# KF40 vacuum ball valve for corrosive forelines

**Who and why**
- Plants that run reactors, traps and scrubbers on vacuum pumps need to shut off one branch while the rest runs.
- The gas is corrosive and carries dust.
- The product is a straight-through, quarter-turn ball valve, sold with a bare stem. Plants fit their own lever or actuator.

**Performance**
- Clear straight bore of at least 28 mm.
- Works down to 10⁻⁷ mbar. Helium leak of at most 10⁻⁸ mbar l/s, outward and through the shut valve.
- Holds 1 bar across the shut valve from either end. Purged, when open, at up to 0.5 bar above atmosphere.
- Opening must not release a pocket of trapped gas into the line.
- Service from -20 °C, with bakes at 120 °C.
- At most 150 N of hand force on a 200 mm lever.
- No plating, brass or paint in contact with the gas.

**Fit**
- Both ends: ISO 2861 KF40 (55 mm flange, 41.2 mm recess 2.5 mm deep, 15° back). Clamps take 10 mm behind each flange face.
- At most 150 mm face to face, 90 mm wide and 3.5 kg, as it hangs on the pipe.
- Couplings suit a 9/16 in stem with two flats 9 mm apart, along the pipe when open. They grip up to 18 mm.
- Brackets lie flat round the stem on four 1/4-20 UNC screws, 36 mm square. A 1/4-20 stop pin sits 23.5 mm to one side of the stem.

**Service**
- A plant fitter renews every seal with ordinary spanners, with nothing to adjust by feel.

**Business**
- 400 valves a year, at a factory cost of at most €350.
- Maker: a small machine shop for vacuum fittings. There is no money for tooling that serves a single part, and work runs in small lots.

---

## What the valve must carry

Pressure is a small load. One bar on a shut ball, sealed at 38.1 mm, gives 0.1 N/mm² × π/4 × 38.1² = 114 N. The hand is the large one: 150 N × 200 mm = 30 N m on the stem, plus 150 N sideways. The hard part is keeping soft seals tight through cold, bakes and wear.

## Design decisions

**1. A body between two bolted end caps.** A one-piece body with a screwed-in end needs a thread wider than the ball. That thread can trap gas, and without a shoulder the fitter's torque would set the seat squeeze. Here four bolts pull two caps metal to metal onto a 49 mm body. Machined depths set the squeeze, and the seats and body O-rings come out once the caps are off.

**2. A 31.75 mm port in a 53 mm ball.** A 28 mm port would meet the brief, but molecular flow in a long pipe goes with the cube of the bore: (31.75/28)³ = 1.46. The ball's size follows from its drive slot. The slot floor is 19.5 mm above centre, leaving 3.6 mm of steel over the port, and the slot is 7 mm deep.

**3. The ball floats.** A ball on fixed trunnions needs a second bearing and closer alignment, which 114 N doesn't justify. When shut, the slot lies along the pipe, so the ball can settle between the seats without bending the stem. The slot stays about 0.2 mm outside the seats' contact bands once the seats are spread.

**4. PTFE seats that are their own springs.** Metal springs behind the seats would add parts and gaps that collect dust. Each seat is instead made 0.2 mm thicker than its room. The ball spreads it by 0.3 mm, out to the 56 mm cavity wall. The estimated load is 1.5 kN for a new seat, or 4.3 MPa on its 31.75 to 38.1 mm band when shut. Creep may take a little over half of it, which at room temperature still leaves well above 114 N.

**5. A 3 mm hole in the ball's side.** When shut, it faces the pump end and empties the port and cavity; when open, it joins the cavity to the port. Neither the port nor the cavity stays closed off. The seat at the other end does the sealing. An engraved arrow on the body shows which end goes to the pump.

**6. The seat forms one wall of the O-ring groove.** The 2.62 mm FKM cord lies in a plain counterbore, 63 mm wide and 2 mm deep, round the seat's rim. The squeeze is (2.62 - 2)/2.62 = 24%. A separate inner wall would widen the valve.

**7. A stem that cannot blow out.** It goes in from inside, and its 23 mm collar cannot pass the 21.5 mm gland. PEEK bearings above and below the stem O-ring keep the stem off the body. A lever gripping the flats at mid-length puts 150 × 31.2/8.5 = 550 N on the upper bearing, or about 5 MPa over 17.5 × 6 mm. The lock nut stops on a steel shoulder 14.15 mm above the collar. The bearing flanges and the body between them take 1.5 + 9.5 + 3 = 14 mm, so the stem keeps 0.15 mm of play and the fitter's torque can't squeeze the PEEK. A 15 mm journal would leave a step of only 0.3 mm at the thread, lost in the nut's countersink, so the journal is 17.5 mm.

**8. Cold-drawn 316L for the stem.** Its weakest section is at the flats, about 9 × 12.6 mm at the thread root. Shear at 30 N m is at least 30,000/(0.23 × 12.6 × 9²) ≈ 130 MPa, and somewhat more because the section's ends are round. Annealed 316L, with 170 MPa proof stress, yields in shear near 100 MPa. Bar drawn to 500 MPa yields near 290 MPa.

**9. Bolts close in, sides recessed.** On a 57 mm square, the bolt holes, with their edges broken, leave 2.8 mm of flat face to the O-ring counterbore. Lobes of 12 mm radius make the valve 81 mm wide. Recessing the sides and underside and sloping the top corners saves about 0.48 kg against a full block, most of the slack in the mass limit.

**10. Flanged tubes welded into the caps.** A cap and neck cut from one block would start as 81 × 84 × 42 mm, or 2.3 kg. A 10.8 mm slice and a 55 mm round bar start at about 1.25 kg before cutting allowance. The cost aim decides for the weld. It is made from inside the port, so the joint leaves no crevice open to vacuum.

**11. 133 mm face to face.** The longest bolt ends 53.6 mm from the middle. The clamp begins at 66.5 - 10 = 56.5 mm, which leaves 2.9 mm.

## Making

With 400 a year and no tooling for single parts, everything is cut from bar. A cast body would need its own pattern or die.

- **Body, 316L:** cavity and seal faces turned; outline, bolt holes and top milled. The 10.5 mm blends admit a 20 mm cutter. Length is held to ±0.03 mm because it sets the seat load.
- **End caps, 316L:** milled outline, turned port and socket. The seal face is cut after welding, which can distort it.
- **Flanged tubes, 316L:** turned, with bore and clamp taper in one chucking.
- **Ball, 316L:** turned, bored, slotted, drilled, ground and polished.
- **Stem, 316L:** turned and threaded; flats and tongue milled. The shoulder's height above the collar, both bearing flanges and the body between them are each held to ±0.03 mm, which uses at most 0.12 of the 0.15 mm of play.
- **Seats, PTFE, and bearings, PEEK:** turned from rod.
- **Steel pieces:** passivated and cleaned for vacuum.

**Bought:** three FKM O-rings; a thin 9/16-18 nylon-insert lock nut; four 7/16-14 bolts with nuts and split washers. Three bolts are 88.9 mm long; the front upper one is 82.55 mm and ends level with its nut. Fasteners are 304, outside the gas.

Both ends use the same cap, tube and seat, which keeps lots larger.

## Assembly

1. Weld the tubes into the caps, face the caps and clean them.
2. Slide the lower bearing onto the stem. With the tongue along the pipe, pass the 53.7 mm stem upright into the 56 mm cavity and up through the gland.
3. Hold the stem up with its tongue along the pipe. Slide the ball over it, side hole toward the pump end.
4. Add the greased stem O-ring, upper bearing and lock nut. Hold the stem by its flats and tighten the nut until it stops on the shoulder.
5. Fit greased seats, body O-rings and caps.
6. Pass the bolts from the pump end. Tighten crosswise until both gaps close.
7. Let the seats form for 15 minutes, cycle the valve and test with helium.

## Check against the brief

| Target | Verdict |
|---|---|
| Bore 28 mm | Met: 31.75 mm through caps, seats and ball |
| 10⁻⁷ mbar and helium leak | To be tested; the small gap between each seat and its O-ring has no vent and may give off gas slowly, so each seat's rim needs a vent to the cavity |
| 1 bar from either end | Missed near 105 °C in the worst case, see hot sealing; to be tested, hot as well |
| 0.5 bar purge | To be tested; the collar retains the stem |
| No trapped pocket | Met: the side hole vents the cavity, open or shut |
| -20 to 120 °C | Missed for a shut valve near 105 °C, as above; the rest to be tested |
| 150 N hand force | Not shown for dry seats in the cold, see cold torque; to be tested |
| No plating, brass or paint in the gas | Met: it touches only 316L, PTFE, PEEK, FKM and grease |
| Corrosive, dusty gas | Not shown: the buyer must name the gases, to check these materials against; wear by dust to be tested |
| KF40 ends, clamp room | Met: 55 mm flange, 41.2 × 2.5 mm recess, 15° back; 2.9 mm spare at the bolt ends |
| 150 mm long, 90 mm wide | Met: 133 and 81 mm |
| 3.5 kg | Met: about 3 kg |
| Coupling and bracket | Met: 21 mm of flats above the nut for an 18 mm grip; tapped holes 36 mm square and at 23.5 mm; upper bearing flush with the top |
| Seals renewed with spanners, nothing set by feel | Met: metal stops set the seat and body-seal squeeze, and the stem's play |
| €350 | Not costed, so the pieces must be priced first; welded tubes and like ends serve it |

**Weak spots**

The model still lacks three changes needed before release: the spring and seal behind each seat, a vent in its rim and stronger bar for the ball.
- **Hot sealing.** With sizes at the loose end and creep after bakes, the sealing seat may keep only 0.1 kN near 105 °C, no more than the 114 N of pressure. Before release, each seat needs a spring and a seal behind it, with a force worked out to hold when hot and to turn below 30 N m when cold and dry; this brings back the parts and dust gaps that decision 4 avoids. First articles need a hot helium test.
- **Cold torque.** Seat friction is about 2 × 0.1 × 1.5 kN/0.74 × 23 mm = 9 N m. The stem adds about 2 N m: 950 N on its bearings × 0.15 × 8.7 mm, and its O-ring. That makes roughly 11 N m. Tight, dry seats in the cold could pass 30 N m, so the valve as drawn relies on grease. This stays open until the new seat spring and seal are shown to turn below 30 N m without it.
- **Drive slot.** The tongue's ends may press on the ball at about 160 MPa at 30 N m, close to annealed proof stress. The ball needs bar of higher proof stress, chosen for the slot's loosest fit.
- **Lock nut.** Its nylon has little margin at 120 °C, so the valve is rated for bakes no hotter than that.
- **Stops.** The bare stem turns all round. The lever or actuator must stop it.

design.py (build123d, millimetres) builds the pieces and their assembly, and ends with product, the parts list, where each made piece names the folder of its shop programs. Its other words: bodies: what moves as one, the first standing still; joins: how the copies of a body hold; joints: a tree, each at 0 in the pose drawn; holds_by: the pair that keeps a setting, or hand, or load; order: each copy with the way it comes from, and how far; show: about six seconds of the product at work; part_of: the larger machine; yearly: how many are made in a year; spec: the ratings, loads, sizes and flows of such a product; turn: leaves its place by turning; aside: pushed off its place meanwhile; tolerances: datums, sizes and fits that matter, by piece.

FILE: design.py
"""Three-piece KF40 vacuum ball valve with a bare stem, standing open. The pipe runs along X."""
from math import cos, radians, tan

from build123d import *


# Outline shared by the body and the end caps; heights count from the pipe's axis
BOLT_PITCH = 57
LOBE_R = 12
WAIST = 70  # across the recessed sides; the underside is recessed alike
BLEND_R = 10.5
TOP = 43.5
EDGE = 0.3  # broken edges
BOLT_HOLE = 11.5
BOLT_AT = BOLT_PITCH / 2
AXIS_Z = BOLT_AT + LOBE_R
CORNERS = [(1, 1), (1, -1), (-1, -1), (-1, 1)]
BOLT_HOLES = [(i * BOLT_AT, j * BOLT_AT) for i, j in CORNERS]

# Body
BODY_L = 49
CAVITY_D = 56
GROOVE_D, GROOVE_DEPTH = 63, 2  # squeezes the body O-ring 24%
GLAND_D = 21.5
GLAND_LEAD = 0.5  # 30 degree lead-in for the stem O-ring
ROOF_D, ROOF = 24, 31  # back counterbore for the lower bearing
DISC_D, DISC_T, DISC_PLAY = 35.5, 3, 0.3  # recess for the upper bearing
PAD_PITCH, STOP_Y = 36, -23.5
TAP_D, TAP_PITCH, TAP_DRILL, TAP_MOUTH = 6.35, 1.27, 5.1, 7.2  # 1/4-20 UNC, for a bracket and a stop pin
PAD_THREAD, PAD_DEPTH = 9, 13  # blind
STOP_THREAD, STOP_DEPTH = 6.4, 8.5  # ends above the bolt hole
PAD_HOLES = [(i * PAD_PITCH / 2, j * PAD_PITCH / 2) for i, j in CORNERS]
TOP_HOLES = [(PAD_HOLES, PAD_THREAD, PAD_DEPTH), ([(0, STOP_Y)], STOP_THREAD, STOP_DEPTH)]
ARROW_L, ARROW_BARB, ARROW_ANGLE, ARROW_W, ARROW_DEPTH = 24, 8, 30, 1.5, 0.3  # on the rear side, toward the vacuum end
ARROW_STROKES = [(ARROW_L, 0), (ARROW_BARB, ARROW_ANGLE), (ARROW_BARB, -ARROW_ANGLE)]

# End caps and their flanged tubes
FACE_TO_FACE = 133
CAP_T = 10.8
PORT_D = 31.75
TUBE_D, TUBE_BORE = 38.1, 34.8
SOCKET_DEPTH, SOCKET_PLAY, TUBE_CHAMFER, PORT_TAPER = 4, 0.1, 0.5, 4
KF_D, KF_RIM, KF_ANGLE, KF_RECESS_D, KF_RECESS = 55, 3, 15, 41.2, 2.5  # ISO 2861 KF40
ROOT_R = 0.8
KF_BACK = KF_RIM + (KF_D - TUBE_D) / 2 * tan(radians(KF_ANGLE))
CAP_X = BODY_L / 2 + CAP_T
TUBE_L = FACE_TO_FACE / 2 - CAP_X + SOCKET_DEPTH

# Ball and seats
BALL_D, BALL_L, BALL_EDGE_R = 53, 41, 1
SLOT_W, SLOT_FLOOR = 8.1, 19.5  # lies along the pipe when shut, so that the ball floats, and clears the seats' bands
VENT_D, VENT_MOUTH = 3, 3.8  # evacuation hole; when shut it faces the way the body's arrow points
# A seat is its own hoop spring: the ball spreads it by 0.3 across, out to the cavity's wall,
# which keeps it from growing off the ball as it warms.
SEAT_D = CAVITY_D - 0.3
SEAT_T, SEAT_RIM, SEAT_NOSE_D = 6.3, 4, 42
SEAT_PRELOAD = 0.2  # a new seat is this much thicker than its room: 1.5 kN and 4 MPa on the ball once the caps close
BALL_R = BALL_D / 2
SEAT_CENTRE = BODY_L / 2 + SEAT_PRELOAD

# Stem and its bearings
PLAY = 0.05  # bearings in the gland, and stem in the bearings
STEM_TOP = 73.7
STEM_THREAD, STEM_PITCH = 14.29, 1.411  # 9/16-18 UNF
STEM_CHAMFER = 1
FLATS, FLATS_L, FLATS_R = 9, 22, 1
BEARING_BORE = 17.5
JOURNAL_D = BEARING_BORE - PLAY
STEM_PLAY = 0.15  # endwise, with the lock nut hard on the journal's shoulder
JOURNAL_TOP, JOURNAL_LEAD = TOP + STEM_PLAY, 0.6  # the taper leads the O-ring on
RELIEF_D, RELIEF_L = 12.4, 1.8  # the thread's run-out, so that the nut reaches the shoulder
COLLAR_D, COLLAR_T = 23, 2  # wider than the gland, against blow-out
TONGUE_T, STEM_FOOT = 7.9, SLOT_FLOOR + 0.5
THRUST_D, THRUST_T, LOWER_L, UPPER_L = COLLAR_D, 1.5, 4, 6.5
NOTCH_W, NOTCH_DEPTH = 1.5, THRUST_T + 0.3  # vents the gland under the O-ring into the cavity
COLLAR_TOP = ROOF - THRUST_T
TONGUE_L = COLLAR_TOP - COLLAR_T - STEM_FOOT
STEM_RING_Z = (COLLAR_TOP + LOWER_L + TOP - UPPER_L) / 2

# Bought parts
BODY_RING = (55.25, 2.62)  # AS568-139
STEM_RING = (17.12, 2.62)  # AS568-115, squeezed 22% as stretched on the journal
BOLT_D, BOLT_THREAD_PITCH, BOLT_THREAD_L = 11.11, 1.814, 28.6  # 7/16-14 UNC
BOLT_L, SHORT_BOLT_L = 88.9, 82.55  # the front upper bolt ends at its nut
HEAD_AF, HEAD_H, HEAD_FACE, BOLT_TIP = 15.9, 7.1, 0.5, 1.2
WASHER_D, WASHER_T, WASHER_SPLIT = 19, 2.2, 1
NUT_AF, NUT_H = 17.5, 9.7
LOCK_AF, LOCK_HEX_H, LOCK_H, LOCK_CROWN_D, LOCK_INSERT_D = 22.2, 5.5, 9, 21.5, 17.5
LOCK_RIM_R, LOCK_RIM_T = 1.5, 0.8  # rolled over the nylon insert


def outline(top=TOP):
    """Four bolt lobes on a square waist, under a flat top that falls at 45 degrees onto the upper lobes."""
    touch = BOLT_AT + LOBE_R * cos(radians(45))
    flat = 2 * touch - top
    with BuildSketch() as sketch:
        Rectangle(WAIST, WAIST)
        with Locations(*BOLT_HOLES):
            Circle(LOBE_R)
        Polygon((0, 0), (touch, touch), (flat, top), (-flat, top), (-touch, touch), align=None)
        fillet([v for v in sketch.vertices() if abs(max(abs(v.X), -v.Y) - WAIST / 2) < 1e-6], BLEND_R)
    return sketch.sketch


def lobed_block(start, length):
    with BuildPart() as block:
        with BuildSketch(Plane.YZ.offset(start)):
            add(outline())
            with Locations(*BOLT_HOLES):
                Circle(BOLT_HOLE / 2, mode=Mode.SUBTRACT)
        extrude(amount=length)
        chamfer(block.faces().filter_by(Axis.X).edges(), EDGE)
    return block.part


def make_body():
    with BuildPart() as body:
        add(lobed_block(-BODY_L / 2, BODY_L))
        with Locations(*(Plane((side * BODY_L / 2, 0, 0), z_dir=(side, 0, 0)) for side in (1, -1))):
            CounterBoreHole(CAVITY_D / 2, GROOVE_D / 2, GROOVE_DEPTH)
        Cylinder(ROOF_D / 2, ROOF, align=(Align.CENTER, Align.CENTER, Align.MIN), mode=Mode.SUBTRACT)
        with Locations((0, 0, TOP)):
            CounterBoreHole(GLAND_D / 2, DISC_D / 2, DISC_T, depth=TOP)
        with Locations((0, 0, TOP - DISC_T)):
            CounterSinkHole(GLAND_D / 2, GLAND_D / 2 + GLAND_LEAD, DISC_T, 60)
        for places, thread, depth in TOP_HOLES:
            with Locations(*((x, y, TOP) for x, y in places)):
                CounterSinkHole(TAP_D / 2, TAP_MOUTH / 2, thread, 90)
                Hole(TAP_DRILL / 2, depth)
        with BuildSketch(Plane.XZ.offset(-WAIST / 2)):
            for length, angle in ARROW_STROKES:
                with Locations(Pos(X=-ARROW_L / 2) * Rot(Z=angle) * Pos(X=length / 2)):
                    SlotCenterToCenter(length, ARROW_W)
        extrude(amount=ARROW_DEPTH, mode=Mode.SUBTRACT)
    return body.part


def make_end_cap():
    """The face at x = 0 seals on the body O-ring and backs the seat."""
    floor, socket_r = CAP_T - SOCKET_DEPTH, (TUBE_D + SOCKET_PLAY) / 2
    with BuildPart() as cap:
        add(lobed_block(0, CAP_T))
        with BuildSketch():
            Polygon((0, 0), (CAP_T, 0), (CAP_T, socket_r), (floor, socket_r), (floor, TUBE_BORE / 2),
                    (floor - PORT_TAPER, PORT_D / 2), (0, PORT_D / 2), align=None)
        revolve(axis=Axis.X, mode=Mode.SUBTRACT)
    return cap.part


def make_flanged_tube():
    """The KF40 face lies at x = 0."""
    with BuildPart() as tube:
        with BuildSketch() as section:
            Polygon((0, KF_RECESS_D / 2), (KF_RECESS, KF_RECESS_D / 2), (KF_RECESS, TUBE_BORE / 2), (TUBE_L, TUBE_BORE / 2),
                    (TUBE_L, TUBE_D / 2), (KF_BACK, TUBE_D / 2), (KF_RIM, KF_D / 2), (0, KF_D / 2), align=None)
            fillet(section.vertices().sort_by_distance((KF_BACK, TUBE_D / 2))[0], ROOT_R)
            fillet(section.vertices().group_by(Axis.Y)[-1], EDGE)
            chamfer(section.vertices().sort_by_distance((TUBE_L, TUBE_D / 2))[0], TUBE_CHAMFER)
        revolve(axis=Axis.X)
    return tube.part


def make_ball():
    with BuildPart() as ball:
        with BuildSketch() as section:
            Circle(BALL_R)
            with Locations((0, PORT_D / 2)):
                Rectangle(BALL_L, BALL_R, align=(Align.CENTER, Align.MIN), mode=Mode.INTERSECT)
            fillet(section.vertices().group_by(Axis.Y)[1], BALL_EDGE_R)
            fillet(section.vertices().group_by(Axis.Y)[0], EDGE)
        revolve(axis=Axis.X)
        with BuildSketch(Plane.XY.offset(SLOT_FLOOR)):
            Rectangle(SLOT_W, BALL_D)
        extrude(amount=BALL_R, mode=Mode.SUBTRACT)
        with Locations(Plane.XZ.offset(BALL_R)):
            CounterSinkHole(VENT_D / 2, VENT_MOUTH / 2, BALL_R, 90)
    return ball.part


def make_seat():
    """At its free size, so drawn into the ball by its preload. Its back lies at x = 0, on the end cap."""
    with BuildPart() as seat:
        with BuildSketch():
            Polygon((0, PORT_D / 2), (SEAT_T, PORT_D / 2), (SEAT_T, SEAT_NOSE_D / 2), (SEAT_RIM, SEAT_D / 2), (0, SEAT_D / 2), align=None)
            with Locations((SEAT_CENTRE, 0)):
                Circle(BALL_R, mode=Mode.SUBTRACT)
        revolve(axis=Axis.X)
    return seat.part


def make_stem():
    """Its origin is the ball's centre."""
    collar, journal, thread, c = COLLAR_D / 2, JOURNAL_D / 2, STEM_THREAD / 2, STEM_CHAMFER
    with BuildPart() as stem:
        with BuildSketch(Plane.XZ):
            Polygon((0, STEM_FOOT), (collar - EDGE, STEM_FOOT), (collar, STEM_FOOT + EDGE), (collar, COLLAR_TOP),
                    (journal, COLLAR_TOP), (journal, JOURNAL_TOP - JOURNAL_LEAD), (journal - EDGE, JOURNAL_TOP),
                    (RELIEF_D / 2, JOURNAL_TOP), (RELIEF_D / 2, JOURNAL_TOP + RELIEF_L), (thread, JOURNAL_TOP + RELIEF_L),
                    (thread, STEM_TOP - c), (thread - c, STEM_TOP), (0, STEM_TOP), align=None)
        revolve(axis=Axis.Z)
        for plane, end, across, length in ((Plane.YZ, STEM_TOP, FLATS, FLATS_L), (Plane.XZ, STEM_FOOT, TONGUE_T, TONGUE_L)):
            with BuildSketch(plane), Locations((0, end)), GridLocations(across + COLLAR_D, 0, 2, 1):
                RectangleRounded(COLLAR_D, 2 * length, FLATS_R)
            extrude(amount=COLLAR_D, both=True, mode=Mode.SUBTRACT)
    return stem.part


def flanged_bush(flange_d, flange_t, length):
    with BuildPart() as bush:
        with BuildSketch():
            Circle(flange_d / 2)
        extrude(amount=flange_t)
        with BuildSketch():
            Circle((GLAND_D - PLAY) / 2)
        extrude(amount=length)
        chamfer(bush.edges().sort_by(Axis.Z)[-1], EDGE)
        Hole(BEARING_BORE / 2)
    return bush.part


def make_lower_bearing():
    with BuildPart() as bearing:
        add(flanged_bush(THRUST_D, THRUST_T, LOWER_L))
        Box(THRUST_D, NOTCH_W, NOTCH_DEPTH, align=(Align.MIN, Align.CENTER, Align.MIN), mode=Mode.SUBTRACT)
    return bearing.part


def make_upper_bearing():
    return flanged_bush(DISC_D - DISC_PLAY, DISC_T, UPPER_L)


def make_o_ring(bore, cord):
    """At its free size."""
    with BuildPart() as ring:
        Torus((bore + cord) / 2, cord / 2)
    return ring.part


def hexagon(across, height, both=True):
    """A head or nut blank on z = 0, its corners chamfered at 30 degrees on top or at both ends."""
    r = across / 2
    drop = r / 4 * tan(radians(30))
    with BuildPart() as blank:
        with BuildSketch():
            RegularPolygon(r, 6, major_radius=False)
        extrude(amount=height)
        with BuildSketch(Plane.XZ):
            face, rim = r - EDGE, r - EDGE + r / 4
            Polygon((0, 0), (face, 0), (rim, drop if both else 0), (rim, height - drop), (face, height), (0, height), align=None)
        revolve(axis=Axis.Z, mode=Mode.INTERSECT)
    return blank.part


def make_bolt(length):
    with BuildPart() as bolt:
        with BuildSketch():
            Circle(HEAD_AF / 2 - EDGE)
        extrude(amount=HEAD_FACE)
        add(Pos(Z=HEAD_FACE) * hexagon(HEAD_AF, HEAD_H - HEAD_FACE, both=False))
        with BuildSketch():
            Circle(BOLT_D / 2)
        extrude(amount=-length)
        chamfer(bolt.edges().sort_by(Axis.Z)[0], BOLT_TIP)
    return bolt.part


def make_lock_washer():
    """Flat, as it lies under its tightened nut."""
    with BuildPart() as washer:
        with BuildSketch():
            Circle(WASHER_D / 2)
            Circle(BOLT_HOLE / 2, mode=Mode.SUBTRACT)
            Rectangle(WASHER_D, WASHER_SPLIT, align=(Align.MIN, Align.CENTER), mode=Mode.SUBTRACT)  # the split
        extrude(amount=WASHER_T)
    return washer.part


def make_nut():
    with BuildPart() as nut:
        add(hexagon(NUT_AF, NUT_H))
        Hole(BOLT_D / 2)
    return nut.part


def make_lock_nut():
    with BuildPart() as nut:
        add(hexagon(LOCK_AF, LOCK_HEX_H))
        with BuildSketch(Plane.XY.offset(LOCK_HEX_H)):
            Circle(LOCK_CROWN_D / 2)
        extrude(amount=LOCK_H - LOCK_HEX_H)
        fillet(nut.edges().sort_by(Axis.Z)[-1], LOCK_RIM_R)
        with Locations((0, 0, LOCK_H)):
            CounterBoreHole(STEM_THREAD / 2, LOCK_INSERT_D / 2, LOCK_RIM_T)
    return nut.part


if __name__ == "__main__":
    centre = Location((0, 0, AXIS_Z))
    ends = [centre, centre * Rot(Z=180)]
    heads = [centre * Pos(-CAP_X, y, z) * Rot(0, -90, 30) for y, z in BOLT_HOLES]
    cap, tube, seat, body_ring = make_end_cap(), make_flanged_tube(), make_seat(), make_o_ring(*BODY_RING)
    bolt, washer, nut = make_bolt(BOLT_L), make_lock_washer(), make_nut()
    assembly = Compound(children=[
        centre * make_body(),  # Body-1
        *[end * Pos(X=BODY_L / 2) * cap for end in ends],  # End cap
        *[end * Pos(X=FACE_TO_FACE / 2) * Rot(Z=180) * tube for end in ends],  # Flanged tube
        *[end * Pos(X=BODY_L / 2) * Rot(Z=180) * seat for end in ends],  # Seat
        *[end * Pos(X=(BODY_L - GROOVE_DEPTH) / 2) * Rot(Y=90) * body_ring for end in ends],  # Body O-ring
        centre * make_ball(),  # Ball-1
        centre * make_stem(),  # Stem-1
        centre * Pos(Z=COLLAR_TOP) * make_lower_bearing(),  # Lower bearing-1
        centre * Pos(Z=STEM_RING_Z) * make_o_ring(*STEM_RING),  # Stem O-ring-1
        centre * Pos(Z=TOP) * Rot(X=180) * make_upper_bearing(),  # Upper bearing-1
        centre * Pos(Z=JOURNAL_TOP) * Rot(Z=32) * make_lock_nut(),  # Stem lock nut-1
        *[head * bolt for head in heads[:3]],  # Body bolt
        heads[3] * make_bolt(SHORT_BOLT_L),  # Short body bolt-1
        *[centre * Pos(CAP_X, y, z) * Rot(Y=90) * washer for y, z in BOLT_HOLES],  # Lock washer
        *[centre * Pos(CAP_X + WASHER_T, y, z) * Rot(Y=90) * nut for y, z in BOLT_HOLES],  # Body nut
    ])

STEEL = {"material": "stainless steel 316L", "finish": "stainless steel"}
FASTENER = {"material": "stainless steel 304", "finish": "stainless steel"}
FKM = {"material": "rubber FKM", "finish": "black rubber"}
WETTED = ["Body-1", "End cap-1", "End cap-2", "Flanged tube-1", "Flanged tube-2", "Ball-1", "Seat-1", "Seat-2",
          "Stem-1", "Lower bearing-1", "Body O-ring-1", "Body O-ring-2", "Stem O-ring-1"]


def threads(male, d, pitch, start, end):
    return [{"male": male, "d": d, "pitch": pitch, "from": [0, 0, start], "to": [0, 0, end]}]


product = {
    "name": "KF40 three-piece vacuum ball valve",
    "yearly": 400,
    "pieces": {
        "Body": {"folder": "body", **STEEL},
        "End cap": {"folder": "end_cap", **STEEL},
        "Flanged tube": {"folder": "flanged_tube", **STEEL},
        "Ball": {"folder": "ball", **STEEL},
        "Stem": {"folder": "stem", **STEEL},  # cold-drawn 316L of 500 MPa proof stress, not annealed bar
        "Seat": {"folder": "seat", "material": "PTFE", "finish": "white plastic"},
        "Lower bearing": {"folder": "lower_bearing", "material": "PEEK", "finish": "#d8cc98 plastic"},
        "Upper bearing": {"folder": "upper_bearing", "material": "PEEK", "finish": "#d8cc98 plastic"},
        "Body O-ring": {"bought": "ORING {}x{}".format(*BODY_RING), **FKM},
        "Stem O-ring": {"bought": "ORING {}x{}".format(*STEM_RING), **FKM},
        "Stem lock nut": {"bought": "thin nylon-insert lock nut 9/16-18 UNF", **FASTENER, "inside": "black plastic",
                          "threads": threads(False, STEM_THREAD, STEM_PITCH, 0, LOCK_HEX_H)},
        "Body bolt": {"bought": "hexagon bolt 7/16-14 UNC x 3-1/2 in, ASME B18.2.1", **FASTENER,
                      "threads": threads(True, BOLT_D, BOLT_THREAD_PITCH, BOLT_THREAD_L - BOLT_L, -BOLT_L)},
        "Short body bolt": {"bought": "hexagon bolt 7/16-14 UNC x 3-1/4 in, ASME B18.2.1", **FASTENER,
                            "threads": threads(True, BOLT_D, BOLT_THREAD_PITCH, BOLT_THREAD_L - SHORT_BOLT_L, -SHORT_BOLT_L)},
        "Lock washer": {"bought": "split lock washer 7/16 in, light series", **FASTENER},
        "Body nut": {"bought": "hexagon nut 7/16-14 UNC, ASME B18.2.2", **FASTENER,
                     "threads": threads(False, BOLT_D, BOLT_THREAD_PITCH, 0, NUT_H)},
    },
    # The ball isn't fast to the stem: it floats along its slot and lags the tongue by half a degree
    "bodies": {"housing": ["Body-1"], "rotor": ["Stem-1", "Ball-1", "Stem lock nut-1"]},
    "joins": [[f"Flanged tube-{n}", f"End cap-{n}", "weld"] for n in (1, 2)],  # TIG, from inside the port
    # Open at 0, shut at -90. The stops come with a lever or actuator: the bare stem turns all round.
    "joints": [{"name": "stem", "type": "hinge", "on": "housing", "moves": "rotor", "at": [0, 0, AXIS_Z], "axis": [0, 0, 1],
                "holds_by": ["Seat-1", "Ball-1"]}],
    "order": [
        *[{"group": f"end {n}", "steps": [{"put": [f"End cap-{n}"]}, {"put": [f"Flanged tube-{n}"], "from": [side, 0, 0], "travel": 20}]}
          for n, side in ((1, 1), (2, -1))],
        {"put": ["Stem-1"]},
        {"put": ["Lower bearing-1"], "from": [0, 0, 1], "travel": 55},
        {"put": ["Ball-1"], "from": [0, -1, 0], "travel": 60},
        # At the bench the body stands still: the stem goes up through it from inside, turned to shut, the ball then
        # slides in on the tongue, and a quarter turn opens it. Here the body makes those moves round the stem
        {"put": ["Body-1"], "turn": {"at": [0, 0, AXIS_Z], "axis": [0, 0, 1], "angle": 90},
         "path": [[0, 0, (STEM_FOOT + STEM_TOP) / 2], [0, 60, 0]], "aside": {"Ball-1": [0, -60, 0]}},
        {"put": ["Stem O-ring-1"], "from": [0, 0, 1], "travel": 50},
        {"put": ["Upper bearing-1"], "from": [0, 0, 1], "travel": 50},
        {"put": ["Stem lock nut-1"], "from": [0, 0, 1], "travel": 40},
        *[{"put": [copy], "from": [side, 0, 0], "travel": 30}
          for n, side in ((1, 1), (2, -1)) for copy in (f"Seat-{n}", f"Body O-ring-{n}", f"@end {n}")],
        {"put": ["Body bolt-1", "Body bolt-2", "Body bolt-3", "Short body bolt-1"], "from": [-1, 0, 0], "travel": 125},
        *[{"put": [f"{piece}-{n}" for n in (1, 2, 3, 4)], "from": [1, 0, 0], "travel": 35} for piece in ("Lock washer", "Body nut")],
    ],
    "show": [{"move": {"stem": angle}, "seconds": 1.5} for angle in (-90, 0, -90, 0)],
    "part_of": "vacuum line",
    # These sizes set the seats' preload; a seat's nose and ball face are cut in one chucking
    "tolerances": {
        "Body": {"datums": [[BODY_L / 2, 0, WAIST / 2], [0, GLAND_D / 2, STEM_RING_Z]],
                 "features": [{"at": [-BODY_L / 2, 0, WAIST / 2], "place": 0.03}, {"at": [0, 0, 0], "d": CAVITY_D, "size": "H8"}]},
        "Seat": {"datums": [[0, 0, SEAT_NOSE_D / 2], [SEAT_RIM / 2, 0, SEAT_D / 2]],
                 "features": [{"at": [SEAT_T, 0, SEAT_NOSE_D / 2 - 1], "place": 0.03}, {"at": [0, 0, 0], "d": SEAT_D, "size": "js9"}]},
    },
    "spec": {
        "size": [FACE_TO_FACE, 2 * AXIS_Z, AXIS_Z + STEM_TOP], "grams": 3000,
        "mates": [[f"Flanged tube-{n}", "KF40 flange", [side * FACE_TO_FACE / 2, 0, AXIS_Z], [side, 0, 0]] for n, side in ((1, 1), (2, -1))]
        + [["Body-1", "1/4-20"]],
        "vacuum": WETTED, "wetted": WETTED, "mbar": 1.3e-8, "bar": 1, "bake_c": 120, "range_c": [-26, 120],
        # Shut, bore and cavity are pumped through the evacuation hole and Seat-1 seals: 1 bar sets 0.1 kN against its preload.
        "flows": [{"of": "vacuum", "bar": 1, "in": [60, 0, AXIS_Z], "out": [-60, 0, AXIS_Z],
                   "open": {"stem": 0}, "shut": {"stem": -90}, "bore": PORT_D}],
        "loads": [{"joint": "stem", "newton_metres": 30}, {"in": "Body-1", "bar": 1}],  # 150 N on a 200 mm lever
    },
}
